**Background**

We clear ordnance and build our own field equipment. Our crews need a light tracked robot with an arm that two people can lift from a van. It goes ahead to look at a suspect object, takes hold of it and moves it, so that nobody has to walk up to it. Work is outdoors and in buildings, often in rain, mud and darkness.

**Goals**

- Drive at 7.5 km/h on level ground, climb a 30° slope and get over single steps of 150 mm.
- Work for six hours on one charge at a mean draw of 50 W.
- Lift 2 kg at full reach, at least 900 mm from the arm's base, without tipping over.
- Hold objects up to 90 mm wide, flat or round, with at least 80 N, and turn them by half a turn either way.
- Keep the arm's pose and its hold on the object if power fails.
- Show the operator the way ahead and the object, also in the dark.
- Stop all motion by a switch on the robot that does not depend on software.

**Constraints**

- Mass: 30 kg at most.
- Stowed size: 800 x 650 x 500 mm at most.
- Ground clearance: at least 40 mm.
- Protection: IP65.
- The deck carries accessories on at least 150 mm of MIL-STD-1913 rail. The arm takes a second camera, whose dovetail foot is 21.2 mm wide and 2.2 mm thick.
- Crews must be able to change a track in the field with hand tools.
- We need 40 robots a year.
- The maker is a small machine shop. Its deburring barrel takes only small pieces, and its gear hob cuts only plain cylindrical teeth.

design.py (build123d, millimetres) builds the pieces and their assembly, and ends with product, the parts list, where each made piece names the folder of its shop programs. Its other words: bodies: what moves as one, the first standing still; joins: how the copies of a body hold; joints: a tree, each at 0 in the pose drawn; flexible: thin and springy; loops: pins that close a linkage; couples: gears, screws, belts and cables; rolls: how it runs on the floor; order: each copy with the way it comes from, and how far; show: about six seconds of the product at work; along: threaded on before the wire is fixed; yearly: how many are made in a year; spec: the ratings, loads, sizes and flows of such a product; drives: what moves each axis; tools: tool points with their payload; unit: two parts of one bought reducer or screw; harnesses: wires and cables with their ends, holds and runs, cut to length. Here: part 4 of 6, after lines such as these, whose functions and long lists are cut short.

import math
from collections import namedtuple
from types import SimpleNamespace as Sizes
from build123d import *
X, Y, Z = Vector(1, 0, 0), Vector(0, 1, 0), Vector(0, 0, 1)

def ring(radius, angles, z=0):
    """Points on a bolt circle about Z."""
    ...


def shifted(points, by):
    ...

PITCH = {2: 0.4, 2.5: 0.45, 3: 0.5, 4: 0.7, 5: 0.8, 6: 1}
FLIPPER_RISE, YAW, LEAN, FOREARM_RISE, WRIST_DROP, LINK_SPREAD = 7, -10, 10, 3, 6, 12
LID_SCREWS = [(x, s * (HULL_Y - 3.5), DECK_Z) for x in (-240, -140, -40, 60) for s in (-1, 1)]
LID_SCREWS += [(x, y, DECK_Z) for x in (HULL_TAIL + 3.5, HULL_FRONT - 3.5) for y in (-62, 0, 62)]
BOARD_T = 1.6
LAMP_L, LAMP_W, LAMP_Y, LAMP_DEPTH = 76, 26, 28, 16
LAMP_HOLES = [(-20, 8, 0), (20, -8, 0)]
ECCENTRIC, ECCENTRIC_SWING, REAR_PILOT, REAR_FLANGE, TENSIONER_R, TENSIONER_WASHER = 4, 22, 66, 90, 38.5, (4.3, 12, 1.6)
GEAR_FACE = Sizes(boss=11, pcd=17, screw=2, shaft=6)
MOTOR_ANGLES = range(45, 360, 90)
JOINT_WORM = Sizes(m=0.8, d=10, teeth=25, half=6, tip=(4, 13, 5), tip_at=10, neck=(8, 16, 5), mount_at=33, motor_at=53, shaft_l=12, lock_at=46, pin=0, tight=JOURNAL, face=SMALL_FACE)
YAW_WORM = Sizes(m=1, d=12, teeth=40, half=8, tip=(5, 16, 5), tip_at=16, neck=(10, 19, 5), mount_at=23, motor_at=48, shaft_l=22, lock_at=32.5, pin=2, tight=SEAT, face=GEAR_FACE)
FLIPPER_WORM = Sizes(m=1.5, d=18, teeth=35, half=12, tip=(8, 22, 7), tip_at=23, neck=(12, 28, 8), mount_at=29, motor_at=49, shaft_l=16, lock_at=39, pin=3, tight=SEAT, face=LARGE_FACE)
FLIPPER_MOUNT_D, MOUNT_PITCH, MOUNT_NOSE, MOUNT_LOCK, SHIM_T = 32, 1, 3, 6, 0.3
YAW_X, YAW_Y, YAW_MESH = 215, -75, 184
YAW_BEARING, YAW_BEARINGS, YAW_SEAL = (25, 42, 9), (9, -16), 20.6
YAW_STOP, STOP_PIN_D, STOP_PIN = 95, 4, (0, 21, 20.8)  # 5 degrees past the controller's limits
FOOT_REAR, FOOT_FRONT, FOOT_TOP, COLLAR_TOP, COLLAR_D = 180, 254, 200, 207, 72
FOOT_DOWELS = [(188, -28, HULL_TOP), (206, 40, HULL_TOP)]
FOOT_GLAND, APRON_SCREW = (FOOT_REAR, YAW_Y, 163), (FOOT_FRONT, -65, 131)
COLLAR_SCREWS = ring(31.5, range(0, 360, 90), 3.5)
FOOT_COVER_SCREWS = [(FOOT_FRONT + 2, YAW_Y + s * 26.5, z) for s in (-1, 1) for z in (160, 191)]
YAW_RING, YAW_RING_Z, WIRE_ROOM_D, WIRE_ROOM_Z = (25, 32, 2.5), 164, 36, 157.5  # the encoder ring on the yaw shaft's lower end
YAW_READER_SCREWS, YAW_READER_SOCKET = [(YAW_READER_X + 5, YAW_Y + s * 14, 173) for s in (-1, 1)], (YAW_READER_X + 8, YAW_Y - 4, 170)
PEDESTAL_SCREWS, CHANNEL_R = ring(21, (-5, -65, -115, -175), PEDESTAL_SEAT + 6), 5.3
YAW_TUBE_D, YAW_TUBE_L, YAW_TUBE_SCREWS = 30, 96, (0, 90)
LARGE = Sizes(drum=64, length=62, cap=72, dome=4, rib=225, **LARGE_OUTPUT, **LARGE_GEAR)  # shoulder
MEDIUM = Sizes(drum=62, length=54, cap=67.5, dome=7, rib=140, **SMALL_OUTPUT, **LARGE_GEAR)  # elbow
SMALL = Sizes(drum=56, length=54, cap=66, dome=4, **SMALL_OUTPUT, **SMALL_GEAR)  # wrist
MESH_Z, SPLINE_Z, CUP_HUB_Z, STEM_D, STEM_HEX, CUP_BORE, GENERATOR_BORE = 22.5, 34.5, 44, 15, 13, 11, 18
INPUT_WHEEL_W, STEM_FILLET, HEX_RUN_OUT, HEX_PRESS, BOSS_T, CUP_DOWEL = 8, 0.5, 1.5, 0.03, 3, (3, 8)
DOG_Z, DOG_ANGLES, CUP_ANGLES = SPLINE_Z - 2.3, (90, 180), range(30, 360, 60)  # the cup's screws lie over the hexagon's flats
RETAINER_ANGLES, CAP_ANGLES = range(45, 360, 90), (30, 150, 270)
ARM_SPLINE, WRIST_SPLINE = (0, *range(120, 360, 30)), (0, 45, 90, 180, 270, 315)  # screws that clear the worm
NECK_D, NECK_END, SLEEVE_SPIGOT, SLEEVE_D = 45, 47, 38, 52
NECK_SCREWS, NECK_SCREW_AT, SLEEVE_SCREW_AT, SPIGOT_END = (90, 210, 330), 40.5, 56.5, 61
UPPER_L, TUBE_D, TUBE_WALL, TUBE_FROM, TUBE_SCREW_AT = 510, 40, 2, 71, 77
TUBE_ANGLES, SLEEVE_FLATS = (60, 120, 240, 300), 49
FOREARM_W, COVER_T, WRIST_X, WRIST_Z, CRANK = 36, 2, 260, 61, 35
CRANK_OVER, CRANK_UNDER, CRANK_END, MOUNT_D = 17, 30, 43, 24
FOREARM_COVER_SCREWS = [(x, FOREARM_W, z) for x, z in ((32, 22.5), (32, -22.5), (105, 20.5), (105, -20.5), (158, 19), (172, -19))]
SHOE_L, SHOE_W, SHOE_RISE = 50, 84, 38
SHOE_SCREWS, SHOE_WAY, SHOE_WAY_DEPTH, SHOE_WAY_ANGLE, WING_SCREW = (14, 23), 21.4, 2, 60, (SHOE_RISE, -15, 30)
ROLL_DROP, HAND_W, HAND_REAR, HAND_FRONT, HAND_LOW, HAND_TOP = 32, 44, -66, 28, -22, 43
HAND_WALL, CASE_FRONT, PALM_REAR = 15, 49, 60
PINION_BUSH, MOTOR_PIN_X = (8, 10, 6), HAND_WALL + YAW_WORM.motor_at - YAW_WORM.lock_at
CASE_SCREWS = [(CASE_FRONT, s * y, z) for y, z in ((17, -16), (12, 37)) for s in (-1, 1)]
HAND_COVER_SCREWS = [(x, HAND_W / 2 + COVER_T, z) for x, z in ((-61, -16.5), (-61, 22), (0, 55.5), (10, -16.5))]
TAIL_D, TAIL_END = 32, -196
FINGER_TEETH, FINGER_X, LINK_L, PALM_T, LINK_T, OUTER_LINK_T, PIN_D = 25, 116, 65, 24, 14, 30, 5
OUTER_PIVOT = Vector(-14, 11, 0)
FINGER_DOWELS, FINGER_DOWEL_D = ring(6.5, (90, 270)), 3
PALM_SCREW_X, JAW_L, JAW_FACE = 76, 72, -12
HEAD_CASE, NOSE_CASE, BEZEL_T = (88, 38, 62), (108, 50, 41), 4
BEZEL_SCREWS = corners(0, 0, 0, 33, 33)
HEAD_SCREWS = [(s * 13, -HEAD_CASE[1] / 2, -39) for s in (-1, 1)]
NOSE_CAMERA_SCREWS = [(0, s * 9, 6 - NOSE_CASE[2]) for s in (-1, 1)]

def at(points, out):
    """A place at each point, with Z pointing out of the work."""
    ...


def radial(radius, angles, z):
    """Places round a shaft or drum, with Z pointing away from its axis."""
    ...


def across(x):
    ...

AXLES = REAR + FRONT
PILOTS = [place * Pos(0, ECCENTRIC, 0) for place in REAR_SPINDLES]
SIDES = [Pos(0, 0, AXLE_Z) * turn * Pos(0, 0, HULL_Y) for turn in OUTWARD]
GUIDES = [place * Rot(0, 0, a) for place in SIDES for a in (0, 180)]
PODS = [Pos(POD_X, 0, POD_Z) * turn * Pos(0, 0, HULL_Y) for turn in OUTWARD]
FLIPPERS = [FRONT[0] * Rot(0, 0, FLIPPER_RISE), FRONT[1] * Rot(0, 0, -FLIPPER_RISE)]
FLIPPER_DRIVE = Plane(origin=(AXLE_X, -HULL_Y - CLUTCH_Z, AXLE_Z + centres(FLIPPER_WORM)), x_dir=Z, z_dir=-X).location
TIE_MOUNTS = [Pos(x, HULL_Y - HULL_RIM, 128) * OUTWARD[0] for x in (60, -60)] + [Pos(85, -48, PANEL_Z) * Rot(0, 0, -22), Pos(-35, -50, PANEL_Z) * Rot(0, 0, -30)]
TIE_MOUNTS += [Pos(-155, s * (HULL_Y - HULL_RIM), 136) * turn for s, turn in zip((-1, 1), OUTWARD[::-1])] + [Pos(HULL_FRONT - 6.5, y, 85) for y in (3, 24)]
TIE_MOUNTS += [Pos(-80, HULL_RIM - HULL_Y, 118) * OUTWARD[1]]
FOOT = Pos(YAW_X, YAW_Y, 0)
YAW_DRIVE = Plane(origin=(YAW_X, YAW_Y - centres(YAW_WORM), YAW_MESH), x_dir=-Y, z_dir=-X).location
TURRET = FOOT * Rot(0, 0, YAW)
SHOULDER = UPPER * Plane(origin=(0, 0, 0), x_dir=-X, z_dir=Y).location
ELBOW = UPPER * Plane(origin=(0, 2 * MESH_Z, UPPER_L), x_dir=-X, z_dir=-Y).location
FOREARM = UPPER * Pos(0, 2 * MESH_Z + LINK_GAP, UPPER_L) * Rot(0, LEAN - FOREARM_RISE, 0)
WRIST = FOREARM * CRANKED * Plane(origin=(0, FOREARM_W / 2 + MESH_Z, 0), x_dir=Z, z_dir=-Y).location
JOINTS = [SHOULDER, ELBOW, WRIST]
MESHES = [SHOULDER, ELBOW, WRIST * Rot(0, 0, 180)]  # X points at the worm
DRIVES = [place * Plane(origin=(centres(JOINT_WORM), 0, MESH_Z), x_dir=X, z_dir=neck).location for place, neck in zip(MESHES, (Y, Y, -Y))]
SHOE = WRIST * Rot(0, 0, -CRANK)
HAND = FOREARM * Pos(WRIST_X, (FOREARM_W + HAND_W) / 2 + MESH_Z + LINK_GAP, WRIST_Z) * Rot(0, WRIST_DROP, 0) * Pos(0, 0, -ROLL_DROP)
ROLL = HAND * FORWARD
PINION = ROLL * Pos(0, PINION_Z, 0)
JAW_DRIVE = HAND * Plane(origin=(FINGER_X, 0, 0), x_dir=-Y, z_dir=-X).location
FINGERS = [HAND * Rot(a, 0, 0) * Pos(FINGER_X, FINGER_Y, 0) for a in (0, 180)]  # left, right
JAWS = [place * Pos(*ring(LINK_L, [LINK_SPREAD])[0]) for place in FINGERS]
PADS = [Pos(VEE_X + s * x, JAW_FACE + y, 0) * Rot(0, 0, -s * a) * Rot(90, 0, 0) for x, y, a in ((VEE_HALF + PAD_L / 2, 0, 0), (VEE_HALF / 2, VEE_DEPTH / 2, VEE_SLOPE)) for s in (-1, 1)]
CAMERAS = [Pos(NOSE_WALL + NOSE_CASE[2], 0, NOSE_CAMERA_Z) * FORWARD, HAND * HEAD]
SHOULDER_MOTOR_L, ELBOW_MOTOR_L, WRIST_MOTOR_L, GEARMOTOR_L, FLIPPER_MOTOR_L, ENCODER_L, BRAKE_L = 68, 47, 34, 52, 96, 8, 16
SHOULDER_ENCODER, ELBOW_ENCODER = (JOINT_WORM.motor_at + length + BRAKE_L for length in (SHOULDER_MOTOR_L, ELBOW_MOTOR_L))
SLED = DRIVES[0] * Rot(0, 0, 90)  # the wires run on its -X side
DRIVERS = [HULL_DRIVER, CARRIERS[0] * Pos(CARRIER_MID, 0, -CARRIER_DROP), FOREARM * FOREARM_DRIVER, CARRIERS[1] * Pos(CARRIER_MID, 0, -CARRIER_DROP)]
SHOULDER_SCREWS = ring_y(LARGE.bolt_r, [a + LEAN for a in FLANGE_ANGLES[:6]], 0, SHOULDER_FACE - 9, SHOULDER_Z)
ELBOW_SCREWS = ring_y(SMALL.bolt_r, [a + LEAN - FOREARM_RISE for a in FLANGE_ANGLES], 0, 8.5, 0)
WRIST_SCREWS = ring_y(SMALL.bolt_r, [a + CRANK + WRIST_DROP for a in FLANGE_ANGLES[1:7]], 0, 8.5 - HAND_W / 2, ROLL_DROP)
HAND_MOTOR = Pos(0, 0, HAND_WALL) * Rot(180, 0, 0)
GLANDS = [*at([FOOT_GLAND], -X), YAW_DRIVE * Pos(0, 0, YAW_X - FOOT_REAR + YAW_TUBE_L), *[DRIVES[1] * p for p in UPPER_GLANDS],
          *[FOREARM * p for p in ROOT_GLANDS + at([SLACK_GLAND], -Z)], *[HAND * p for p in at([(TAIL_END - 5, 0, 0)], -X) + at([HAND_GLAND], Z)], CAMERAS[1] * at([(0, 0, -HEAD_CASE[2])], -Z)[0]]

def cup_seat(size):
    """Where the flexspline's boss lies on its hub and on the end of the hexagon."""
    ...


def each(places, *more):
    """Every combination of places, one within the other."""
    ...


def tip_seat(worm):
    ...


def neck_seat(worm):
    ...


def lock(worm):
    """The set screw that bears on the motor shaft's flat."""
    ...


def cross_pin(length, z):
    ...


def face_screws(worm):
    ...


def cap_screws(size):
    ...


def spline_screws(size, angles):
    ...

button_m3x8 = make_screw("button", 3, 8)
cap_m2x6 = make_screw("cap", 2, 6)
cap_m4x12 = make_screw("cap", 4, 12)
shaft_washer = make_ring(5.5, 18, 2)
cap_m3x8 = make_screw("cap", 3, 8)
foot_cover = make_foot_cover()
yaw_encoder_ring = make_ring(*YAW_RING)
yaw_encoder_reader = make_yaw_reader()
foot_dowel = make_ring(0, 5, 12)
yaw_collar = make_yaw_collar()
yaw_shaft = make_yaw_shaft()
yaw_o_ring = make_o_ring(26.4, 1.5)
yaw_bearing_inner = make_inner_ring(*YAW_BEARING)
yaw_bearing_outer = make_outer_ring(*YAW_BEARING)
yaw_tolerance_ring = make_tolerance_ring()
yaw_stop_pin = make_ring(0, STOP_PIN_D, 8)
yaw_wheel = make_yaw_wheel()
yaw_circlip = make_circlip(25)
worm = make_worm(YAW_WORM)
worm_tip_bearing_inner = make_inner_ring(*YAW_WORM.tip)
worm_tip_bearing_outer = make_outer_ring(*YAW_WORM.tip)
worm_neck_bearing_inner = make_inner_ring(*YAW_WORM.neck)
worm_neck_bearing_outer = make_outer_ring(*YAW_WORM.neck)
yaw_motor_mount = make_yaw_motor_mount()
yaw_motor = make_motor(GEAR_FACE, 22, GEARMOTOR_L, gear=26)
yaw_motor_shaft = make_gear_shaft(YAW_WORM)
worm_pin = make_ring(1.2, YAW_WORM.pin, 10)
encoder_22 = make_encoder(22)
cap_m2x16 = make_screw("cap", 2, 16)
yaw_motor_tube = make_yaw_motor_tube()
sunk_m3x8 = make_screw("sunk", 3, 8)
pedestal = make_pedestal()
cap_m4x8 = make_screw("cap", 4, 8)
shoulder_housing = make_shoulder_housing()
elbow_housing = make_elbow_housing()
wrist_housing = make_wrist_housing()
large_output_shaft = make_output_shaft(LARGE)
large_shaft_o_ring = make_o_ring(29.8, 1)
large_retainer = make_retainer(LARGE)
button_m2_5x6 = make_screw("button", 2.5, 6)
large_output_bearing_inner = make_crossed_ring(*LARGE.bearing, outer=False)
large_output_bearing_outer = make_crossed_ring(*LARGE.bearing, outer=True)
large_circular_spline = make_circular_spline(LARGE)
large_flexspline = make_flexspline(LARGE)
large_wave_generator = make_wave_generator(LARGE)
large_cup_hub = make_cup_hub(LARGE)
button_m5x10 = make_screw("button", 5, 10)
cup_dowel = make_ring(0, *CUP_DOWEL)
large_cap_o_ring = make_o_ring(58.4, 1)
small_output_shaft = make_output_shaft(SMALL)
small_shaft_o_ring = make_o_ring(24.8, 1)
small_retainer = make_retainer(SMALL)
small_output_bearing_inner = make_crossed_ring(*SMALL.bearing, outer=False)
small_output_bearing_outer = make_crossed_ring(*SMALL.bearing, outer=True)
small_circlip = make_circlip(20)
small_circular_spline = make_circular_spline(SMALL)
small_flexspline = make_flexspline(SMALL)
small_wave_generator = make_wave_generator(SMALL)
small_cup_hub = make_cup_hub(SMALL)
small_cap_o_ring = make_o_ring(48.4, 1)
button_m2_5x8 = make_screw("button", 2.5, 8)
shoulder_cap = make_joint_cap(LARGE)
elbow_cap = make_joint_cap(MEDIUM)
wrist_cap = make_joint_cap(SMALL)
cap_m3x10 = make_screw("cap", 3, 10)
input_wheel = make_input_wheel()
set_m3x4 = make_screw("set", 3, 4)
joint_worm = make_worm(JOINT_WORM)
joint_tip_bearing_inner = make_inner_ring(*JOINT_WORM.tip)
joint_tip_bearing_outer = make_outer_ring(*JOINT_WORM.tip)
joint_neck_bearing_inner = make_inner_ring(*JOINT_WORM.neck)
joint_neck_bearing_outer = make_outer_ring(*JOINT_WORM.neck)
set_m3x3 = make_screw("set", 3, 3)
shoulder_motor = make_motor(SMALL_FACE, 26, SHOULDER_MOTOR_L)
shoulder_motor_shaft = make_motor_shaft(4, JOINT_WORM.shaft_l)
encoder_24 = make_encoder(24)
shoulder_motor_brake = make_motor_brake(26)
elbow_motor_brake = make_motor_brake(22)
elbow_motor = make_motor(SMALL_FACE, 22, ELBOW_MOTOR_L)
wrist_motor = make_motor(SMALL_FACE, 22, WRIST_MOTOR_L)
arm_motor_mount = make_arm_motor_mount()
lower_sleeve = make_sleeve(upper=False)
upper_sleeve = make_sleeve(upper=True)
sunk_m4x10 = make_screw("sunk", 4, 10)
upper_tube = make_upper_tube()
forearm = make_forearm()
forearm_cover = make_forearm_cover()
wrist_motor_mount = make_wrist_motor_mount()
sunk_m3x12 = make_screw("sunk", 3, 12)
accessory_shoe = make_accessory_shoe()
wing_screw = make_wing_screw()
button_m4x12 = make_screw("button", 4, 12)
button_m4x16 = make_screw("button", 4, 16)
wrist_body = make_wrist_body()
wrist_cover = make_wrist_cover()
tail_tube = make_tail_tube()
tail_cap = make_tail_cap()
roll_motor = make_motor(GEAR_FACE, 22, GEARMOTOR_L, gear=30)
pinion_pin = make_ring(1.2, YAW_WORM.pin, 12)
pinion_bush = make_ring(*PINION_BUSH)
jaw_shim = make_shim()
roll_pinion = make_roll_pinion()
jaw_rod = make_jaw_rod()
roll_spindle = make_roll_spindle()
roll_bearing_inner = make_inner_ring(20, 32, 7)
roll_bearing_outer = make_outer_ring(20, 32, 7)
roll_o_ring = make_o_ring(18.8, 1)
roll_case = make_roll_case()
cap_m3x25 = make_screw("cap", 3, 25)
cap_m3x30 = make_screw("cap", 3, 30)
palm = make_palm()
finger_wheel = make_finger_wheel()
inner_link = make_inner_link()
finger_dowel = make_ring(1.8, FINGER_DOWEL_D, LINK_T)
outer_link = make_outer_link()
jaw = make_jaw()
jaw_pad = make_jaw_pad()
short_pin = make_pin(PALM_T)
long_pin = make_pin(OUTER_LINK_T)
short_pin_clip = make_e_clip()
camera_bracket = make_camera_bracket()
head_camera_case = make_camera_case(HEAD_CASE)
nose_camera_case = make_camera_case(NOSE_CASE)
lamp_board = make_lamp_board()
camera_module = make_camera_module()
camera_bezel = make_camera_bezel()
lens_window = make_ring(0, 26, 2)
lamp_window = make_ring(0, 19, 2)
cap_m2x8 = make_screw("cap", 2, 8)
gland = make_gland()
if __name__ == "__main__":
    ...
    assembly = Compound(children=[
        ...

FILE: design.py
        *[place * button_m4x16 for place in at([APRON_SCREW], X)],  # Apron screw
        *[place * foot_dowel for place in at(shifted(FOOT_DOWELS, -Z * 7), Z)],  # Foot dowel
        across(FOOT_FRONT).location * foot_cover,  # Foot cover-1
        *[place * button_m3x8 for place in at(FOOT_COVER_SCREWS, X)],  # Foot cover screw
        TURRET * Pos(0, 0, YAW_RING_Z) * yaw_encoder_ring,  # Yaw encoder ring-1
        Pos() * yaw_encoder_reader,  # Yaw encoder reader-1
        *[place * cap_m3x10 for place in at(YAW_READER_SCREWS, X)],  # Yaw reader screw
        FOOT * Pos(0, 0, FOOT_TOP) * yaw_collar,  # Yaw collar-1
        *[place * cap_m3x8 for place in each([FOOT * Pos(0, 0, FOOT_TOP)], at(COLLAR_SCREWS, Z))],  # Collar screw
        TURRET * Pos(0, 0, YAW_MESH) * yaw_shaft,  # Yaw shaft-1
        TURRET * Pos(0, 0, YAW_MESH + YAW_SEAL) * yaw_o_ring,  # Yaw O-ring-1
        *[place * yaw_bearing_inner for place in each([FOOT], [Pos(0, 0, YAW_MESH + z) for z in YAW_BEARINGS])],  # Yaw bearing inner
        *[place * yaw_bearing_outer for place in each([FOOT], [Pos(0, 0, YAW_MESH + z) for z in YAW_BEARINGS])],  # Yaw bearing outer
        TURRET * Pos(0, 0, YAW_MESH) * yaw_tolerance_ring,  # Yaw tolerance ring-1
        TURRET * Pos(0, 0, YAW_MESH) * Pos(STOP_PIN) * yaw_stop_pin,  # Yaw stop pin-1
        TURRET * Pos(0, 0, YAW_MESH) * yaw_wheel,  # Yaw wheel-1
        TURRET * Pos(0, 0, YAW_MESH + YAW_BEARINGS[1] - 1.2) * yaw_circlip,  # Yaw circlip-1
        *[place * worm for place in (YAW_DRIVE, JAW_DRIVE)],  # Worm
        *[place * worm_tip_bearing_inner for place in each([YAW_DRIVE, JAW_DRIVE], [tip_seat(YAW_WORM)])],  # Worm tip bearing inner
        *[place * worm_tip_bearing_outer for place in each([YAW_DRIVE, JAW_DRIVE], [tip_seat(YAW_WORM)])],  # Worm tip bearing outer
        *[place * worm_neck_bearing_inner for place in each([YAW_DRIVE, JAW_DRIVE], [neck_seat(YAW_WORM)])],  # Worm neck bearing inner
        *[place * worm_neck_bearing_outer for place in each([YAW_DRIVE, JAW_DRIVE], [neck_seat(YAW_WORM)])],  # Worm neck bearing outer
        YAW_DRIVE * yaw_motor_mount,  # Yaw motor mount-1
        YAW_DRIVE * radial(MOUNT_D / 2 + 4, [0], YAW_WORM.mount_at + MOUNT_LOCK)[0] * set_m3x4,  # Yaw mount screw-1
        YAW_DRIVE * Pos(0, 0, YAW_WORM.motor_at) * yaw_motor,  # Yaw motor-1
        YAW_DRIVE * Pos(0, 0, YAW_WORM.motor_at) * yaw_motor_shaft,  # Yaw motor shaft-1
        YAW_DRIVE * Pos(0, 0, YAW_WORM.motor_at) * Pos(0, 0, GEARMOTOR_L) * encoder_22,  # Yaw motor encoder-1
        *[place * cap_m2x16 for place in each([YAW_DRIVE], face_screws(YAW_WORM))],  # Yaw motor screw
        YAW_DRIVE * yaw_motor_tube,  # Yaw motor tube-1
        *[place * sunk_m3x8 for place in each([YAW_DRIVE], radial(YAW_TUBE_D / 2, YAW_TUBE_SCREWS, 42))],  # Yaw tube screw
        TURRET * pedestal,  # Pedestal-1
        *[place * cap_m4x12 for place in each([TURRET], at(PEDESTAL_SCREWS, Z))],  # Pedestal screw
        *[place * cap_m4x8 for place in each([TURRET], at(SHOULDER_SCREWS, -Y))],  # Shoulder screw
        SHOULDER * shoulder_housing,  # Shoulder housing-1
        ELBOW * elbow_housing,  # Elbow housing-1
        WRIST * wrist_housing,  # Wrist housing-1
        *[place * large_output_shaft for place in JOINTS[:1]],  # Large output shaft
        *[place * large_shaft_o_ring for place in each(JOINTS[:1], [Pos(0, 0, -1.65)])],  # Large shaft O-ring
        *[place * large_retainer for place in JOINTS[:1]],  # Large retainer
        *[place * button_m2_5x6 for place in each(JOINTS[:1], at(ring(LARGE.bolt_r, RETAINER_ANGLES, -1.5), -Z))],  # Large retainer screw
        *[place * large_output_bearing_inner for place in JOINTS[:1]],  # Large output bearing inner
        *[place * large_output_bearing_outer for place in JOINTS[:1]],  # Large output bearing outer
        *[place * yaw_circlip for place in each(JOINTS[:1], [Pos(0, 0, 8)])],  # Large circlip
        *[place * large_circular_spline for place in each(JOINTS[:2], [Pos(0, 0, SPLINE_Z)])],  # Large circular spline
        *[place * large_flexspline for place in each(JOINTS[:2], [Pos(0, 0, SPLINE_Z)])],  # Large flexspline
        *[place * large_wave_generator for place in each(JOINTS[:2], [Pos(0, 0, SPLINE_Z)])],  # Large wave generator
        *[place * large_cup_hub for place in JOINTS[:2]],  # Large cup hub
        *[place * button_m5x10 for place in each(JOINTS[:2], at(ring(LARGE.boss_r, CUP_ANGLES, cup_seat(LARGE) + BOSS_T), Z))],  # Large cup screw
        *[place * cup_dowel for place in each(JOINTS[:2], at(shifted(LARGE.dowels, Z * (cup_seat(LARGE) + BOSS_T)), -Z))],  # Cup dowel
        *[place * large_cap_o_ring for place in [frame * Pos(0, 0, size.length - 7.15) for frame, size in zip(JOINTS, (LARGE, MEDIUM))]],  # Large cap O-ring
        *[place * button_m2_5x6 for place in [frame * p for frame, size in zip(JOINTS, (LARGE, MEDIUM)) for p in cap_screws(size)]],  # Large cap screw
        *[place * small_output_shaft for place in JOINTS[1:]],  # Small output shaft
        *[place * small_shaft_o_ring for place in each(JOINTS[1:], [Pos(0, 0, -1.65)])],  # Small shaft O-ring
        *[place * small_retainer for place in JOINTS[1:]],  # Small retainer
        *[place * button_m2_5x6 for place in each(JOINTS[1:], at(ring(SMALL.bolt_r, RETAINER_ANGLES, -1.5), -Z))],  # Small retainer screw
        *[place * small_output_bearing_inner for place in JOINTS[1:]],  # Small output bearing inner
        *[place * small_output_bearing_outer for place in JOINTS[1:]],  # Small output bearing outer
        *[place * small_circlip for place in each(JOINTS[1:], [Pos(0, 0, 8)])],  # Small circlip
        *[place * small_circular_spline for place in each(JOINTS[2:], [Pos(0, 0, SPLINE_Z)])],  # Small circular spline
        *[place * small_flexspline for place in each(JOINTS[2:], [Pos(0, 0, SPLINE_Z)])],  # Small flexspline
        *[place * small_wave_generator for place in each(JOINTS[2:], [Pos(0, 0, SPLINE_Z)])],  # Small wave generator
        *[place * small_cup_hub for place in JOINTS[2:]],  # Small cup hub
        *[place * button_m3x8 for place in each(JOINTS[2:], at(ring(SMALL.boss_r, CUP_ANGLES, cup_seat(SMALL) + BOSS_T), Z))],  # Small cup screw
        *[place * small_cap_o_ring for place in [WRIST * Pos(0, 0, SMALL.length - 7.15)]],  # Small cap O-ring
        *[place * button_m2_5x8 for place in each([WRIST], cap_screws(SMALL))],  # Small cap screw
        SHOULDER * shoulder_cap,  # Shoulder cap-1
        ELBOW * elbow_cap,  # Elbow cap-1
        WRIST * wrist_cap,  # Wrist cap-1
        *[place * cap_m3x10 for place in each([SHOULDER], spline_screws(LARGE, ARM_SPLINE))],  # Shoulder spline screw
        *[place * cap_m3x10 for place in each([ELBOW], spline_screws(MEDIUM, ARM_SPLINE))],  # Elbow spline screw
        *[place * cap_m3x10 for place in each([WRIST], spline_screws(SMALL, WRIST_SPLINE))],  # Wrist spline screw
        *[place * input_wheel for place in each(MESHES, [Pos(0, 0, MESH_Z)])],  # Input wheel
        *[place * set_m3x4 for place in each(JOINTS, radial(GENERATOR_BORE / 2 + 2.9, DOG_ANGLES, DOG_Z))],  # Generator set screw
        *[place * joint_worm for place in DRIVES],  # Joint worm
        *[place * joint_tip_bearing_inner for place in each(DRIVES, [tip_seat(JOINT_WORM)])],  # Joint tip bearing inner
        *[place * joint_tip_bearing_outer for place in each(DRIVES, [tip_seat(JOINT_WORM)])],  # Joint tip bearing outer
        *[place * joint_neck_bearing_inner for place in each(DRIVES, [neck_seat(JOINT_WORM)])],  # Joint neck bearing inner
        *[place * joint_neck_bearing_outer for place in each(DRIVES, [neck_seat(JOINT_WORM)])],  # Joint neck bearing outer
        *[place * set_m3x3 for place in each(DRIVES, [lock(JOINT_WORM)])],  # Joint worm set screw
        *[place * worm_pin for place in each([YAW_DRIVE, JAW_DRIVE], [cross_pin(10, YAW_WORM.lock_at)])],  # Worm pin
        JAW_DRIVE * Pos(0, 0, YAW_WORM.mount_at) * jaw_shim,  # Jaw shim-1
        DRIVES[0] * Pos(0, 0, JOINT_WORM.motor_at) * shoulder_motor,  # Shoulder motor-1
        DRIVES[0] * Pos(0, 0, JOINT_WORM.motor_at) * shoulder_motor_shaft,  # Shoulder motor shaft-1
        DRIVES[0] * Pos(0, 0, SHOULDER_ENCODER - BRAKE_L) * shoulder_motor_brake,  # Shoulder motor brake-1
        DRIVES[0] * Pos(0, 0, SHOULDER_ENCODER) * encoder_24,  # Shoulder motor encoder-1
        DRIVES[1] * Pos(0, 0, JOINT_WORM.motor_at) * elbow_motor,  # Elbow motor-1
        DRIVES[1] * Pos(0, 0, JOINT_WORM.motor_at) * shoulder_motor_shaft,  # Elbow motor shaft-1
        DRIVES[1] * Pos(0, 0, ELBOW_ENCODER - BRAKE_L) * elbow_motor_brake,  # Elbow motor brake-1
        DRIVES[1] * Pos(0, 0, ELBOW_ENCODER) * encoder_22,  # Elbow motor encoder-1
        DRIVES[2] * Pos(0, 0, JOINT_WORM.motor_at) * wrist_motor,  # Wrist motor-1
        DRIVES[2] * Pos(0, 0, JOINT_WORM.motor_at) * shoulder_motor_shaft,  # Wrist motor shaft-1
        DRIVES[2] * Pos(0, 0, JOINT_WORM.motor_at) * Pos(0, 0, WRIST_MOTOR_L) * encoder_22,  # Wrist motor encoder-1
        *[place * cap_m2x16 for place in each(DRIVES, face_screws(JOINT_WORM))],  # Joint motor screw
        *[place * arm_motor_mount for place in DRIVES[:2]],  # Arm motor mount
        DRIVES[0] * lower_sleeve,  # Lower sleeve-1
        DRIVES[1] * upper_sleeve,  # Upper sleeve-1
        *[place * sunk_m4x10 for place in each(DRIVES[:2], radial(NECK_D / 2 - 0.3, NECK_SCREWS, NECK_SCREW_AT))],  # Neck screw
        *[place * sunk_m4x10 for place in each(DRIVES[:2], radial(SLEEVE_FLATS / 2, NECK_SCREWS, SLEEVE_SCREW_AT))],  # Sleeve screw
        DRIVES[0] * upper_tube,  # Upper tube-1
        *[place * sunk_m3x8 for place in each(DRIVES[:2], radial(SLEEVE_D / 2, TUBE_ANGLES, TUBE_SCREW_AT))],  # Tube screw
        FOREARM * forearm,  # Forearm-1
        *[place * cap_m3x8 for place in each([FOREARM], at(ELBOW_SCREWS, Y))],  # Elbow screw
        FOREARM * forearm_cover,  # Forearm cover-1
        *[place * button_m2_5x6 for place in each([FOREARM], at(FOREARM_COVER_SCREWS, Y))],  # Forearm cover screw
        DRIVES[2] * wrist_motor_mount,  # Wrist motor mount-1
        *[place * sunk_m3x12 for place in each(DRIVES[2:], [p for z in (-5, 5) for p in radial(FOREARM_W / 2, (90, 270), CRANK_END + z)])],  # Crank screw
        SHOE * accessory_shoe,  # Accessory shoe-1
        *[place * button_m4x12 for place in each([SHOE], at([(SHOE_RISE - 4.5, 0, z) for z in SHOE_SCREWS], X))],  # Shoe screw
        SHOE * Pos(WING_SCREW) * Rot(0, 90, 0) * shaft_washer,  # Shoe washer-1
        SHOE * Pos(WING_SCREW) * Rot(0, 90, 0) * Pos(0, 0, 2) * Rot(0, 0, 60) * wing_screw,  # Wing screw-1
        HAND * wrist_body,  # Wrist body-1
        *[place * button_m3x8 for place in each([HAND], at(WRIST_SCREWS, Y))],  # Wrist screw
        HAND * wrist_cover,  # Wrist cover-1
        *[place * button_m2_5x6 for place in each([HAND], at(HAND_COVER_SCREWS, Y))],  # Wrist cover screw
        ROLL * tail_tube,  # Tail tube-1
        *[place * sunk_m3x8 for place in each([ROLL], radial(HAND_W / 2, [180], HAND_REAR + 4.5) + radial(-HAND_LOW, [270], HAND_REAR + 4.5))],  # Tail screw
        ROLL * Pos(0, 0, TAIL_END) * tail_cap,  # Tail cap-1
        *[place * button_m2_5x6 for place in each([ROLL], radial(TAIL_D / 2, (90, 270), TAIL_END + 4))],  # Tail cap screw
        PINION * HAND_MOTOR * roll_motor,  # Roll motor-1
        PINION * HAND_MOTOR * yaw_motor_shaft,  # Roll motor shaft-1
        PINION * HAND_MOTOR * Pos(0, 0, GEARMOTOR_L) * encoder_22,  # Roll motor encoder-1
        ROLL * Rot(0, 0, 180) * HAND_MOTOR * yaw_motor,  # Jaw motor-1
        ROLL * Rot(0, 0, 180) * HAND_MOTOR * yaw_motor_shaft,  # Jaw motor shaft-1
        ROLL * Rot(0, 0, 180) * HAND_MOTOR * Pos(0, 0, GEARMOTOR_L) * encoder_22,  # Jaw motor encoder-1
        *[place * cap_m2x6 for place in each([PINION, ROLL], at(ring(GEAR_FACE.pcd / 2, MOTOR_ANGLES, HAND_WALL + 3), Z))],  # Hand motor screw
        PINION * Rot(0, 0, 90) * roll_pinion,  # Roll pinion-1
        PINION * cross_pin(12, MOTOR_PIN_X) * pinion_pin,  # Pinion pin-1
        PINION * Pos(0, 0, HAND_FRONT + 11) * pinion_bush,  # Pinion bush-1
        ROLL * Rot(0, 0, 180) * jaw_rod,  # Jaw rod-1
        ROLL * cross_pin(10, MOTOR_PIN_X) * worm_pin,  # Rod pin-1
        ROLL * roll_spindle,  # Roll spindle-1
        *[place * roll_bearing_inner for place in each([ROLL], [Pos(0, 0, HAND_FRONT + z) for z in (-7, 11)])],  # Roll bearing inner
        *[place * roll_bearing_outer for place in each([ROLL], [Pos(0, 0, HAND_FRONT + z) for z in (-7, 11)])],  # Roll bearing outer
        ROLL * Pos(0, 0, 47.85) * roll_o_ring,  # Roll O-ring-1
        HAND * roll_case,  # Roll case-1
        *[place * cap_m3x25 for place in each([HAND], at(CASE_SCREWS[:2], X))],  # Case screw
        *[place * cap_m3x30 for place in each([HAND], at(shifted(CASE_SCREWS[2:], X * 4), X))],  # Bracket screw
        HAND * palm,  # Palm-1
        *[place * sunk_m3x8 for place in each([ROLL], radial(14.5, (0, 180), PALM_SCREW_X))],  # Palm screw
        *[place * finger_wheel for place in (FINGERS[0] * Rot(0, 0, LINK_SPREAD), FINGERS[1] * Rot(0, 0, LINK_SPREAD + 180))],  # Finger wheel
        *[place * inner_link for place in each(FINGERS, [Rot(0, 0, LINK_SPREAD)])],  # Inner link
        *[place * finger_dowel for place in each(FINGERS, [Rot(0, 0, LINK_SPREAD)], at(shifted(FINGER_DOWELS, -Z * LINK_T / 2), Z))],  # Finger dowel
        *[place * outer_link for place in each(FINGERS, [Pos(OUTER_PIVOT) * Rot(0, 0, LINK_SPREAD)])],  # Outer link
        *[place * jaw for place in JAWS],  # Jaw
        *[place * jaw_pad for place in each(JAWS, PADS)],  # Jaw pad
        *[place * short_pin for place in FINGERS + JAWS],  # Short pin
        *[place * long_pin for place in each(FINGERS + JAWS, [Pos(OUTER_PIVOT)])],  # Long pin
        *[place * short_pin_clip for place in each(FINGERS + JAWS, [Pos(0, 0, -PALM_T / 2 - 0.85)])],  # Short pin clip
        *[place * short_pin_clip for place in each(FINGERS + JAWS, [Pos(OUTER_PIVOT - Z * 15.85)])],  # Long pin clip
        HAND * camera_bracket,  # Camera bracket-1
        CAMERAS[1] * head_camera_case,  # Head camera case-1
        *[place * cap_m3x8 for place in each(CAMERAS[1:], at(shifted(HEAD_SCREWS, -Y * 4), -Y))],  # Head screw
        CAMERAS[0] * nose_camera_case,  # Nose camera case-1
        *[place * cap_m4x12 for place in each(CAMERAS[:1], at(NOSE_CAMERA_SCREWS, Z))],  # Nose camera screw
        *[place * lamp_board for place in each(CAMERAS, [Pos(0, 0, -LAMP_DEPTH)])],  # Lamp board
        *[place * cap_m2x6 for place in each(CAMERAS, at(shifted(LAMP_HOLES, Z * (BOARD_T - LAMP_DEPTH)), Z))],  # Lamp board screw
        *[place * camera_module for place in each(CAMERAS, [Pos(0, 0, BOARD_T - LAMP_DEPTH)])],  # Camera module
        *[place * camera_bezel for place in CAMERAS],  # Camera bezel
        *[place * lens_window for place in each(CAMERAS, [Pos(0, 0, BEZEL_T - 3)])],  # Lens window
        *[place * lamp_window for place in each(CAMERAS, [Pos(s * LAMP_Y, 0, BEZEL_T - 3) for s in (-1, 1)])],  # Lamp window
        *[place * cap_m2x8 for place in each(CAMERAS, at(shifted(BEZEL_SCREWS, Z * BEZEL_T), Z))],  # Bezel screw
        *[place * gland for place in GLANDS],  # Gland
    ])


# ======== Product

AL, HARD_AL, SHEET = "aluminium 6061-T6", "aluminium 7075-T6", "aluminium 5052-H32"
STEEL, STAINLESS = "alloy steel 42CrMo4", "stainless steel 303"
GREEN, DARK_GREEN, BLACK = "#414d30 paint", "#272e1f paint", "black anodised"
PLASTIC, RUBBER, DARK, BRIGHT = "black plastic", "black rubber", "blackened steel", "stainless steel"

TRAVEL_MOTOR = "brushless planetary gear motor 60 mm, 24 V 13 A, 21 to 1, 230 rpm, 10 N m, keyed 12 mm shaft, Hall sensors, spring-applied brake"
FLIPPER_MOTOR = "planetary gear motor 32 mm, 24 V 70 W, 44 to 1, 175 rpm, 2.9 N m, cross-drilled 8 mm shaft, encoder"
YAW_MOTOR = "planetary gear motor 22 mm, 24 V 24 W, 62 to 1, 170 rpm, 0.97 N m, cross-drilled 6 mm shaft, multiturn absolute encoder"
SHOULDER_MOTOR = "coreless dc motor 26 mm, 24 V 70 W, 8000 rpm, 0.073 N m, power-off brake 0.1 N m, multiturn absolute encoder"
ELBOW_MOTOR = "coreless dc motor 22 mm, 24 V 36 W, 12500 rpm, 0.025 N m, power-off brake 0.05 N m, multiturn absolute encoder"
WRIST_MOTOR = "coreless dc motor 22 mm, 24 V 18 W, 12400 rpm, 0.015 N m, multiturn absolute encoder"
ROLL_MOTOR = "planetary gear motor 22 mm, 24 V 10 W, 406 to 1, 21 rpm, 1.8 N m, cross-drilled 6 mm shaft, multiturn absolute encoder"
JAW_MOTOR = "planetary gear motor 22 mm, 24 V 12 W, 231 to 1, 40 rpm, 1.2 N m, cross-drilled 6 mm shaft, multiturn absolute encoder"
LARGE_REDUCER = "strain wave reducer, high-torque cup set 17, 120 to 1, bore 18, dowel holes in the cup, 51 N m average, 70 peak, 112 momentary"
SMALL_REDUCER = "strain wave reducer, high-torque cup set 14, 100 to 1, bore 18, 14 N m average, 36 peak"
RING_ENCODER = "magnetic encoder ring and reader 32, bore 16, absolute, CAN, 24 V"
YAW_ENCODER = "magnetic encoder ring and reader 32, bore 25, absolute, CAN, 24 V"
WHEELS = ("rear right wheel", "rear left wheel", "front right wheel", "front left wheel")
SHAFT_BEARINGS = ("Needle bearing-1", "Needle bearing-2", "Flipper bush-1", "Flipper bush-2")
SPINDLES = ("Rear spindle-1", "Rear spindle-2", "Spindle-1", "Spindle-2")
ARM_JOINTS = (("shoulder", "Large", 1, "Large", 1), ("elbow", "Small", 1, "Large", 2), ("wrist", "Small", 2, "Small", 1))  # name; size and copy of its output, and of its gear


def made(folder, material, finish, **more):
    return {"folder": folder, "material": material, "finish": finish, **more}


def bought(name, finish, grams, material, threads=()):
    return {"bought": name, "finish": finish, "grams": grams, "material": material, **({"threads": threads} if threads else {})}


def circlip(size, grams):
    return {**bought(f"shaft circlip DIN 471 {size}", DARK, grams, "spring steel"), "flexible": True}


def worm_wheel(worm, teeth, bore, grams, alloy="aluminium bronze CuAl10Fe5Ni5"):
    return bought(f"throated worm wheel, {alloy}, module {worm.m:g}, {teeth} teeth, one start, right hand, bore {bore}", "bronze", grams, "bronze")


def spring_pin(d, length):
    return bought(f"heavy spring pin ISO 8752 {d} x {length}", DARK, round(d * d * length / 250, 1), "spring steel")


def locking_screw(m, length):
    return bought(f"hexagon socket set screw M{m} x {length} with brass tip", DARK, round(m * m * length / 220, 1), "steel", [thread(True, m, PITCH[m], (0, 0, 0), (0, 0, -length))])


def mount_threads(male, frame, worm, d, mouth):
    return [thread(male, d, MOUNT_PITCH, spot(frame, 0, 0, worm.mount_at + MOUNT_NOSE), spot(frame, 0, 0, mouth))]


def thread(male, d, pitch, start, end):
    return {"male": male, "d": d, "pitch": pitch, "from": list(start), "to": list(end)}


def stud(d, length):
    return [thread(True, d, 1, (0, 0, 0), (0, 0, -length))]

def sockets(m, points, depth):
    return [thread(False, m, PITCH[m], p, Vector(p) + depth) for p in points]


def face_threads(face):
    return sockets(face.screw, ring(face.pcd / 2, MOTOR_ANGLES), Z * 4)


GENERATOR_THREADS = [thread(False, 3, 0.5, a, b) for a, b in zip(*(ring(r, DOG_ANGLES, DOG_Z - SPLINE_Z) for r in (GENERATOR_BORE / 2, GENERATOR_BORE / 2 + 3)))]
SOCKET_THREADS, PLUG_THREADS = stud(12, 10) + [thread(True, 12, 1, (0, 0, 3), (0, 0, 11))], [thread(False, 12, 1, (0, 0, 3.5), (0, 0, 11))]


def run(name, first, last):
    return [f"{name}-{k}" for k in range(first, last + 1)]


def share(name, count, k):
    """The k-th set of so many copies."""
    return run(name, count * (k - 1) + 1, count * k)


def rings(name, k=1):
    return [f"{name} inner-{k}", f"{name} outer-{k}"]


def spot(frame, *point):
    return list((frame * Pos(*point)).position)


def way(frame, direction):
    return list((frame * Pos(direction)).position - frame.position)


def hinge(name, on, moves, frame, axis=Z, **more):
    return {"name": name, "type": "hinge", "on": on, "moves": moves, "at": spot(frame, 0, 0, 0), "axis": way(frame, axis), **more}


def drive(joint, motor, rated, peak, speed, k=1, **more):
    return {"joint": joint, "by": [f"{motor} motor-{k}", f"{motor} motor shaft-{k}"], "rated": rated, "peak": peak, "speed": speed, **more}


def pulley_copies(k):
    return [f"Pulley-{k}", *share("Pulley screw", 6, k), f"Pulley flange-{k}", *share("Pulley flange screw", 6, k)]


def seated(bearing, k, shaft, housing=None):
    """A bearing's pressed rings; a ring with no seat named slides on or in, and lies between shoulders."""
    return [[f"{bearing} {name}-{k}", seat, "press"] for name, seat in (("inner", shaft), ("outer", housing)) if seat]


def bonded(copies, to):
    return [[copy, to, "glue"] for copy in copies]


# ---- Order of assembly; every screw that goes into metal and has no lock nut is set with threadlocker

def put(copies, direction=None, travel=30, frame=Pos(), **more):
    step = {"put": [copies] if isinstance(copies, str) else copies, **more}
    return step if direction is None else {**step, "from": way(frame, direction), "travel": travel}


def group(name, *steps):
    return {"group": name, "steps": list(steps)}


def put_round(copies, angles, frame):
    return [put(copy, Vector(point), 25, frame) for copy, point in zip(copies, ring(1, angles))]


def worm_steps(name, frame, worm, copy, bearing, mount, screws, lock):
    """Motor and worm are built up on their mount, then screwed into mesh."""
    parts = ("", " shaft", " encoder") + (" brake",) * (name in ("Shoulder", "Elbow"))
    return [group(f"{name} worm", put(copy), put(bearing, Z, 40, frame)),
            group(f"{name} drive", put(mount), put([f"{name} motor{part}-1" for part in parts], Z, 80, frame), put(screws, -Z, 30, frame),
                  put(f"@{name} worm", -Z, 30, frame), put(lock, X, 30, frame)),
            put(f"@{name} drive", Z, 80, frame, lead=math.pi * worm.m, at=spot(frame, 0, 0, 0))]


def spindle_steps(k):
    frame = AXLES[k - 1]
    steps = [put(SPINDLES[k - 1]), put(SHAFT_BEARINGS[k - 1], Z, 30, frame), put(f"Shaft seal-{k}", Z, 30, frame)]
    if k > 2:
        steps += [put(f"Spindle O-ring-{k - 2}", -Z, 30, frame)] + [put("Flipper wheel bush-2", -Z, 30, frame)] * (k == 3)
        return [group(f"spindle {k}", *steps), put(f"@spindle {k}", Z, 110, frame), put(share("Spindle screw", 6, k - 2), Z, 30, frame)]
    # The motor passes the middle of the hull's bore. The bolts are tightened with the track slack, and again once it is on and tensioned.
    return [group(f"travel motor {k}", put([f"Travel {part}-{k}" for part in ("motor", "motor shaft", "brake")]), put(f"Travel motor key-{k}", X, 20, frame), put(f"Drive shaft-{k}", Z, 40, frame)),
            group(f"spindle {k}", *steps, put(f"Rear spindle O-ring-{k}", -Z, 30, frame), put(f"@travel motor {k}", -Z, 110, frame), put(share("Travel motor screw", 4, k), Z, 70, frame),
                  put(f"Drive key-{k}", X, 20, frame)),
            put(f"@spindle {k}", path=[way(PILOTS[k - 1], move) for move in (Z * 20, Y * ECCENTRIC, Z * 90)]),
            put(share("Tensioner washer", 6, k), Z, 30, frame), put(share("Tensioner bolt", 6, k), Z, 30, frame)]


def hub_steps(k):
    frame = AXLES[k - 1]
    steps = [group(f"hub {k}", put(f"Hub-{k}"), put(rings("Hub bearing", 2 * k - 1), -Z, 30, frame), put(rings("Hub bearing", 2 * k), Z, 30, frame)),
             put(f"@hub {k}", Z, 70, frame), put(f"Hub circlip-{k}", Z, 40, frame), *([put(f"Flipper key-{k - 2}", X, 10, FLIPPERS[0])] if k > 2 else []),
             put(f"Drive cap-{k}" if k <= 2 else f"Pilot cap-{k - 2}", Z, 40, frame),
             put(share("Hub cap screw", 3, k), Z, 30, frame)]
    return steps + ([put(f"Shaft washer-{k}", Z, 30, frame), put(f"Shaft screw-{k}", Z, 30, frame)] if k <= 2 else [])


def track_steps(k):
    frame = SIDES[k - 1]
    steps = []
    for g in (2 * k - 1, 2 * k):
        steps += [group(f"guide {g}", put(f"Track guide-{g}"), put(f"Wear strip-{g}", Y, 20, GUIDES[g - 1]), put(share("Strip screw", 2, g), Y, 20, GUIDES[g - 1]),
                        put(share("Strip nut", 2, g), -Y, 20, GUIDES[g - 1])),
                  put(f"@guide {g}", Z, 80, frame), put(share("Guide screw", 3, g), Z, 80, frame)]
    for p in (k, k + 2):
        steps += [put(f"Pulley-{p}", Z, 90, frame), put(share("Pulley screw", 6, p), Z, 40, frame)]
    steps.append(put(f"Track-{k}", Z, 80, frame))
    for p in (k, k + 2):
        steps += [put(f"Pulley flange-{p}", Z, 40, frame), put(share("Pulley flange screw", 6, p), Z, 30, frame)]
    return steps


def wheel_steps(k):
    frame = AXLES[k - 1]
    return [group(f"wheel {k}", put(f"Rim-{k}"), put(f"Tyre insert-{k}", Z, 80, frame), put(f"Tyre-{k}", Z, 80, frame), put(f"Bead ring-{k}", Z, 30, frame), put(share("Bead screw", 8, k), Z, 30, frame)),
            put(f"@wheel {k}", Z, 80, frame), put(share("Wheel washer", 3, k), Z, 90, frame), put(share("Wheel screw", 3, k), Z, 90, frame),
            *[put(f"Hub cover-{k}", Z, 70, frame)] * (k <= 2)]


def battery_steps(k):
    """A pod goes in between the wheels and the track's two runs, and then forward onto its seat."""
    frame = PODS[k - 1]
    return [group(f"battery {k}", put(f"Battery pod-{k}"), put([f"Battery-{k}", f"Pod gasket-{k}"], -Z, 60, frame)),
            put(f"@battery {k}", path=[way(frame, move) for move in (Z * 6, -X * 15, Z * 150)]), put(share("Pod screw", 4, k), Z, 150, frame)]


def flipper_steps(k):
    frame = FLIPPERS[k - 1]
    return [put(f"Flipper hub-{k}", Z, 90, frame), put(f"Shaft washer-{k + 2}", Z, 70, frame), put(f"Shaft screw-{k + 2}", Z, 80, frame),
            group(f"roller {k}", put(f"Roller core-{k}"), put(f"Roller tyre-{k}", Z, 40, frame), put(f"Roller axle-{k}", -Z, 50, frame)),
            group(f"flipper {k}", put(f"Flipper-{k}"), put(f"@roller {k}", -Z, 30, frame), put(f"Axle washer-{k}", Z, 30, frame), put(f"Axle screw-{k}", Z, 30, frame)),
            put(f"@flipper {k}", Z, 50, frame), put(share("Flipper screw", 6, k), Z, 30, frame)]


def joint_steps(n, mount, spline):
    name, size, k, gear, g = ARM_JOINTS[n - 1]
    frame, title = JOINTS[n - 1], name.title()
    return [put(f"{title} housing-1"), put(rings("Joint tip bearing", n), Z, 70, DRIVES[n - 1]),
            group(f"{name} output", put(f"{size} output shaft-{k}"), put(f"{size} shaft O-ring-{k}", Z, 70, frame), put(f"{size} retainer-{k}", Z, 70, frame),
                  put(rings(f"{size} output bearing", k), Z, 70, frame), put(f"{size} circlip-{k}", Z, 70, frame)),
            put(f"@{name} output", -Z, 70, frame), put(share(f"{size} retainer screw", 4, k), -Z, 30, frame),
            group(f"{name} input", put(f"Input wheel-{n}"), put(f"{gear} wave generator-{g}", Z, 30, frame), *put_round(share("Generator set screw", 2, n), DOG_ANGLES, frame)),
            put(f"@{name} input", Z, 60, frame), put(f"{gear} circular spline-{g}", Z, 40, frame), put(run(f"{title} spline screw", 1, len(spline)), Z, 40, frame),
            group(f"{name} cup", put(f"{gear} flexspline-{g}"), put(f"{gear} cup hub-{g}", -Z, 40, frame), *[put(share("Cup dowel", 6, g), Z, 30, frame)] * (gear == "Large"),
                  put(share(f"{gear} cup screw", 6, g), Z, 30, frame)),
            put(f"@{name} cup", Z, 40, frame),
            *worm_steps(title, DRIVES[n - 1], JOINT_WORM, f"Joint worm-{n}", rings("Joint neck bearing", n), mount, share("Joint motor screw", 4, n), f"Joint worm set screw-{n}")]


def cap_steps(n):
    name, _, _, size, k = ARM_JOINTS[n - 1]
    frame = JOINTS[n - 1]
    return [group(f"{name} cap", put(f"{name.title()} cap-1"), put(f"{size} cap O-ring-{k}", -Z, 20, frame)), put(f"@{name} cap", Z, 30, frame),
            *put_round(share(f"{size} cap screw", 3, k), CAP_ANGLES, frame)]


def board_steps(n, screws):
    return [put(f"Driver board-{n}", Z, 30, DRIVERS[n - 1]), put(screws, Z, 30, DRIVERS[n - 1])]


def gland_steps(*numbers):
    return [put(f"Gland-{n}", Z, 15, GLANDS[n - 1]) for n in numbers]


def lamp_steps(k):
    frame = CAMERAS[k - 1]
    return [group(f"lamp board {k}", put(f"Lamp board-{k}"), put(f"Camera module-{k}", Z, 20, frame)), put(f"@lamp board {k}", Z, 30, frame), put(share("Lamp board screw", 2, k), Z, 30, frame)]


def bezel_steps(k):
    frame = CAMERAS[k - 1]
    return [group(f"bezel {k}", put(f"Camera bezel-{k}"), put([f"Lens window-{k}", *share("Lamp window", 2, k)], Z, 20, frame)), put(f"@bezel {k}", Z, 20, frame), put(share("Bezel screw", 4, k), Z, 20, frame)]


def finger_steps(k):
    frame, link = FINGERS[k - 1], FINGERS[k - 1] * Rot(0, 0, LINK_SPREAD)
    steps = [group(f"finger {k}", put(f"Inner link-{k}"), put(f"Finger wheel-{k}", Y, 30, link), put(share("Finger dowel", 2, k), Z, 20, link)),
             put(f"@finger {k}", Y, 40, frame), group(f"jaw {k}", put(f"Jaw-{k}"), *[put(pad, -Y, 10, frame) for pad in share("Jaw pad", 4, k)]), put(f"@jaw {k}", X, 40, link), put(f"Outer link-{k}", Y, 30, link)]
    for pin in ("Short pin", "Long pin"):
        steps += [put([f"{pin}-{k}", f"{pin}-{k + 2}"], Z, 35, frame), put([f"{pin} clip-{k}", f"{pin} clip-{k + 2}"], -X, 6, frame)]
    return steps


ORDER = [
    put("Hull tub-1"), put([*run("Tie mount", 1, 2), "Tie mount-6"], -Y), put(["Tie mount-5", "Tie mount-9"], Y), put(run("Tie mount", 7, 8), Z, 10), put("Grommet-1", -Y), put("Grommet-2", Y),
    group("nose", put("Nose housing-1"), put(run("Foot dowel", 1, 2), Z), put(rings("Flipper tip bearing"), -X, 80), put("Flipper wheel bush-1", -Y, 70),
          group("flipper shaft", put("Flipper shaft-1"), put("Clutch key-1", X, 20, FLIPPERS[0]),
                *[put(copy, -Y, 150) for copy in ("Clutch hub-1", "Flipper wheel-1", "Pressure ring-1", "Disc spring-1", "Ring nut-1")]),
          put("@flipper shaft", -Y, 320), put(["Flipper encoder ring-1", "Flipper encoder reader-1"], Y, 150), put(run("Reader screw", 1, 2), Y, 60),
          *worm_steps("Flipper", FLIPPER_DRIVE, FLIPPER_WORM, "Flipper worm-1", rings("Flipper neck bearing"), "Flipper motor mount-1", run("Flipper motor screw", 1, 4), "Flipper worm pin-1"),
          put("Flipper mount screw-1", -Y)),
    put("@nose", X, 120), *[put(f"Nose screw-{k}", path=[[-30, 0, 0], [0, y, 0], [0, 0, 110]]) for k, y in ((1, 40), (2, -40))], put(run("Nose screw", 3, 5), -X),
    *[step for k in range(1, 5) for step in spindle_steps(k) + hub_steps(k)],
    put("Nose camera case-1", X, 50), put(run("Nose camera screw", 1, 2), X, 50), *lamp_steps(1),
    put(["Power thermal pad-1", "Brake resistor-1"], Z, 110), put(run("Resistor screw", 1, 4), Z, 110),
    put(["Power board-1", "Travel controller-1", "Travel controller-2", "Radio-1", "Computer-1"], Z, 110), put(run("Power board screw", 1, 6) + run("Module screw", 1, 8), Z, 110),
    put(run("Thermal pad", 1, 2), Z, 110), put("Driver board-1", Z, 110), put(run("Driver screw", 1, 3), Z, 110),
    *bezel_steps(1),
    group("deck", put("Deck lid-1"), put([*run("Antenna", 1, 2), "Short antenna-1", "Deck socket-1", "Yaw socket-1", "Charge socket-1", "Stop switch-1", "Vent-1", "Deck rail-1"], Z),
          put(run("Rail screw", 1, 3), -Z), put("Switch plate-1", Z, 40), put(run("Switch plate screw", 1, 4), Z)),
    put("Lid seal-1", Z), put("@deck", Z, 50), put(run("Lid screw", 1, len(LID_SCREWS)), Z), put(["Deck plug-1", "Yaw plug-1", "Charge socket cap-1"] + run("Tie mount", 3, 4), Z),
    # arm foot and turret
    group("foot", put("Arm foot-1"), put(rings("Worm tip bearing", 1), -X, 60),
          group("yaw shaft", put("Yaw shaft-1"), put("Yaw stop pin-1", Z), put("Yaw O-ring-1", -Z, 50), put("Yaw collar-1", -Z, 50), put(rings("Yaw bearing", 1), -Z, 50), put("Yaw tolerance ring-1", -Z),
                put("Yaw wheel-1", -Z), put(rings("Yaw bearing", 2), -Z), put("Yaw circlip-1", -Z), put("Yaw encoder ring-1", -Z)),
          put("@yaw shaft", Z, 50), put(run("Collar screw", 1, 4), Z), put("Yaw encoder reader-1", X), put(run("Yaw reader screw", 1, 2), X),
          *worm_steps("Yaw", YAW_DRIVE, YAW_WORM, "Worm-1", rings("Worm neck bearing", 1), "Yaw motor mount-1", run("Yaw motor screw", 1, 4), "Worm pin-1"),
          put("Yaw mount screw-1", -Y), put("Yaw motor tube-1", -X, 90), *put_round(run("Yaw tube screw", 1, 2), YAW_TUBE_SCREWS, YAW_DRIVE), *gland_steps(1, 2)),
    put("@foot", Z, 50), put(run("Foot screw", 1, 4), Z, 40), put("Apron screw-1", X), put("Pedestal-1", Z), put(run("Pedestal screw", 1, 4), Z, 80),
    # shoulder, tube and elbow
    group("shoulder", *joint_steps(1, "Arm motor mount-1", ARM_SPLINE), *put_round(run("Neck screw", 1, 3), NECK_SCREWS, DRIVES[0]),
          put("Driver sled-1", X, 30, SLED), put(run("Sled screw", 1, 2), Z, 15, SLED), put(run("Thermal pad", 3, 4), -X, 20, SLED), *board_steps(2, run("Driver screw", 4, 6))),
    put("@shoulder", Z, 20, SHOULDER), put(run("Shoulder screw", 1, 6), -Z, 50, SHOULDER), *cap_steps(1), put("Foot cover-1", X), put(run("Foot cover screw", 1, 4), X),
    group("tube", put("Upper tube-1"), put("Lower sleeve-1", -Z, 40, DRIVES[0]), *put_round(run("Tube screw", 1, 4), TUBE_ANGLES, DRIVES[0]),
          put("Upper sleeve-1", Z, 40, DRIVES[0]), *put_round(run("Tube screw", 5, 8), TUBE_ANGLES, DRIVES[1]), *gland_steps(3, 4)),
    put("@tube", Z, 220, DRIVES[0]), *put_round(run("Sleeve screw", 1, 3), NECK_SCREWS, DRIVES[0]),
    group("elbow", *joint_steps(2, "Arm motor mount-2", ARM_SPLINE), *put_round(run("Neck screw", 4, 6), NECK_SCREWS, DRIVES[1]), *cap_steps(2)),
    put("@elbow", Z, 80, DRIVES[0]), *put_round(run("Sleeve screw", 4, 6), NECK_SCREWS, DRIVES[1]),
    # forearm and wrist
    group("wrist", *joint_steps(3, "Wrist motor mount-1", WRIST_SPLINE), *put_round(run("Crank screw", 1, 2), (90, 270), DRIVES[2]), *cap_steps(3)),
    group("forearm", put("Forearm-1"), *gland_steps(5, 6, 7), put("@wrist", -Z, 70, DRIVES[2]), *put_round(run("Crank screw", 3, 4), (90, 270), DRIVES[2]), *board_steps(3, run("Driver screw", 7, 9))),
    put("@forearm", Y, 20, FOREARM), put(run("Elbow screw", 1, 8), Y, 40, FOREARM),
    # hand and gripper
    put("Wrist body-1", Y, 20, HAND), put(run("Wrist screw", 1, len(WRIST_SCREWS)), Y, 50, HAND),
    *[put([f"{name} motor{part}-1" for part in ("", " shaft", " encoder")], path=[way(HAND, move) for move in moves])
      for name, moves in (("Roll", (-X * 3, Y * 40)), ("Jaw", (-X * 110,)))],
    put(run("Hand motor screw", 1, 8), X, 30, HAND), put("Jaw rod-1", X, 30, HAND), put("Rod pin-1", -Y, 15, HAND),
    group("roll spindle", put("Roll spindle-1"), put(rings("Roll bearing", 1), -X, 20, HAND), put(rings("Roll bearing", 2), X, 60, HAND), put("Roll O-ring-1", X, 60, HAND)),
    put("@roll spindle", X, 80, HAND), put("Roll pinion-1", X, 30, HAND), put("Pinion pin-1", Y, 20, HAND),
    group("roll case", put("Roll case-1"), put("Pinion bush-1", -X, 30, HAND)), put("@roll case", X, 80, HAND), put(run("Case screw", 1, 2), X, 40, HAND),
    group("jaw worm", put("Worm-2"), put(rings("Worm neck bearing", 2), -X, 40, HAND), put("Jaw shim-1", -X, 40, HAND)), put("@jaw worm", X, 40, HAND), put("Worm pin-2", -Y, 20, HAND),
    group("palm", put("Palm-1"), put(rings("Worm tip bearing", 2), -X, 100, HAND)), put("@palm", X, 100, HAND), *put_round(run("Palm screw", 1, 2), (0, 180), ROLL),
    *finger_steps(1), *finger_steps(2),
    group("head", put("Head camera case-1"), put("Camera bracket-1", -Y, 20, CAMERAS[1]), put(run("Head screw", 1, 2), -Y, 20, CAMERAS[1]), *gland_steps(10), *lamp_steps(2)),
    put("@head", Z, 60, HAND), put(run("Bracket screw", 1, 2), X, 35, HAND), *gland_steps(9),
    put("Board carrier-1", -X, 20, HAND), *board_steps(4, run("Carrier screw", 1, 3)), *bezel_steps(2),
    put("Tail tube-1", -X, 130, HAND), put("Tail screw-1", -Y, 9, HAND), put("Tail screw-2", -Z, 20, HAND),
    group("tail cap", put("Tail cap-1"), *gland_steps(8)), put("@tail cap", -X, 20, HAND), *put_round(run("Tail cap screw", 1, 2), (90, 270), ROLL),
    put("Wrist cover-1", Y, 20, HAND), put(run("Wrist cover screw", 1, 4), Y, 20, HAND),
    put("Forearm cover-1", -Z, 70, FOREARM), put(run("Forearm cover screw", 1, 6), Y, 8, FOREARM),
    put("Accessory shoe-1", X, 30, SHOE), put([*run("Shoe screw", 1, 2), "Shoe washer-1"], X, 30, SHOE), put("Wing screw-1", X, 30, SHOE),
    # running gear
    *track_steps(1), *track_steps(2),
    *[step for k in range(1, 5) for step in wheel_steps(k)], *flipper_steps(1), *flipper_steps(2), *battery_steps(1), *battery_steps(2),
]

JOINS = [
    *[[part, SPINDLES[k - 1], "press"] for k, bearing in enumerate(SHAFT_BEARINGS, 1) for part in (bearing, f"Shaft seal-{k}")],
    *[join for k in range(1, 9) for join in seated("Hub bearing", k, None, f"Hub-{(k + 1) // 2}")],
    *seated("Flipper tip bearing", 1, None, "Nose housing-1"), *seated("Flipper neck bearing", 1, "Flipper worm-1"),
    *[join for k, housing in ((1, "Arm foot-1"), (2, "Palm-1")) for join in seated("Worm tip bearing", k, None, housing) + seated("Worm neck bearing", k, f"Worm-{k}")],
    *seated("Yaw bearing", 1, "Yaw shaft-1", "Yaw collar-1"), *seated("Yaw bearing", 2, "Yaw shaft-1", "Arm foot-1"),
    *seated("Roll bearing", 1, "Roll spindle-1", "Wrist body-1"), *seated("Roll bearing", 2, "Roll spindle-1", "Roll case-1"),
    ["Flipper wheel bush-1", "Nose housing-1", "press"], ["Flipper wheel bush-2", "Spindle-1", "press"],
    ["Flipper encoder ring-1", "Flipper shaft-1", "glue"], ["Yaw encoder ring-1", "Yaw shaft-1", "glue"], *bonded(["Lower sleeve-1", "Upper sleeve-1"], "Upper tube-1"),
    ["Board carrier-1", "Wrist body-1", "glue"],  # with silicone, which is cut to change a motor
    *[[copy, seat, "press"] for copy, seat in (("Flipper worm pin-1", "Flipper worm-1"), ("Worm pin-1", "Worm-1"), ("Worm pin-2", "Worm-2"), ("Rod pin-1", "Jaw rod-1"), ("Pinion pin-1", "Roll pinion-1"),
                                               ("Pinion bush-1", "Roll case-1"), ("Yaw stop pin-1", "Yaw shaft-1"), ("Yaw tolerance ring-1", "Yaw shaft-1"), ("Yaw wheel-1", "Yaw tolerance ring-1"))],
    *bonded([*run("Thermal pad", 1, 2), "Power thermal pad-1"], "Hull tub-1"), *bonded(run("Thermal pad", 3, 4), "Driver sled-1"),
    *[[f"Tie mount-{k}", "Deck lid-1" if k in (3, 4) else "Hull tub-1", "glue"] for k in range(1, len(TIE_MOUNTS) + 1)],
]
for n, (name, size, k, gear, g) in enumerate(ARM_JOINTS, 1):
    JOINS += seated("Joint tip bearing", n, None, f"{name.title()} housing-1") + seated("Joint neck bearing", n, f"Joint worm-{n}")
    JOINS += seated(f"{size} output bearing", k, f"{size} output shaft-{k}")
    JOINS += [[f"{gear} cup hub-{g}", f"{size} output shaft-{k}", "press"], [f"{gear} wave generator-{g}", f"Input wheel-{n}", "glue"]]  # retaining compound that a puller parts
    JOINS += bonded(share("Generator set screw", 2, n), f"{gear} wave generator-{g}")  # these are driving dogs that clamp nothing, so threadlocker alone holds them
for k in (1, 2):
    JOINS += [*bonded([f"Battery-{k}", f"Pod gasket-{k}"], f"Battery pod-{k}"), [f"Foot dowel-{k}", "Nose housing-1", "press"],
              *bonded(share("Jaw pad", 4, k), f"Jaw-{k}"), [f"Camera module-{k}", f"Lamp board-{k}", "solder"], *[[dowel, f"Inner link-{k}", "press"] for dowel in share("Finger dowel", 2, k)],
              *bonded([f"Lens window-{k}", *share("Lamp window", 2, k)], f"Camera bezel-{k}"),
              *[[dowel, f"Large cup hub-{k}", "press"] for dowel in share("Cup dowel", 6, k)]]

SEALED = {
    "Hull tub-1": ["Nose housing-1"],
    "Deck lid-1": run("Rail screw", 1, 3) + run("Switch plate screw", 1, 4),
    "Nose housing-1": ["Nose camera case-1", "Flipper mount screw-1"],
    "Rear spindle-1": run("Travel motor screw", 1, 4), "Rear spindle-2": run("Travel motor screw", 5, 8),
    "Nose camera case-1": ["Camera bezel-1"], "Head camera case-1": ["Camera bezel-2"],
    "Arm foot-1": ["Yaw collar-1", "Yaw motor tube-1", "Foot cover-1"], "Pedestal-1": ["Yaw shaft-1", "Large output shaft-1"],
    "Shoulder housing-1": ["Large retainer-1", "Lower sleeve-1"], "Elbow housing-1": ["Small retainer-1", "Upper sleeve-1"], "Wrist housing-1": ["Small retainer-2"],
    "Forearm-1": ["Small output shaft-1", "Wrist housing-1", "Forearm cover-1"],
    "Wrist body-1": ["Small output shaft-2", "Wrist cover-1", "Roll case-1", "Tail tube-1"], "Tail tube-1": ["Tail cap-1"], "Roll case-1": ["Wrist cover-1"],
}
JOINS += [join for piece, copies in SEALED.items() for join in bonded(copies, piece)]
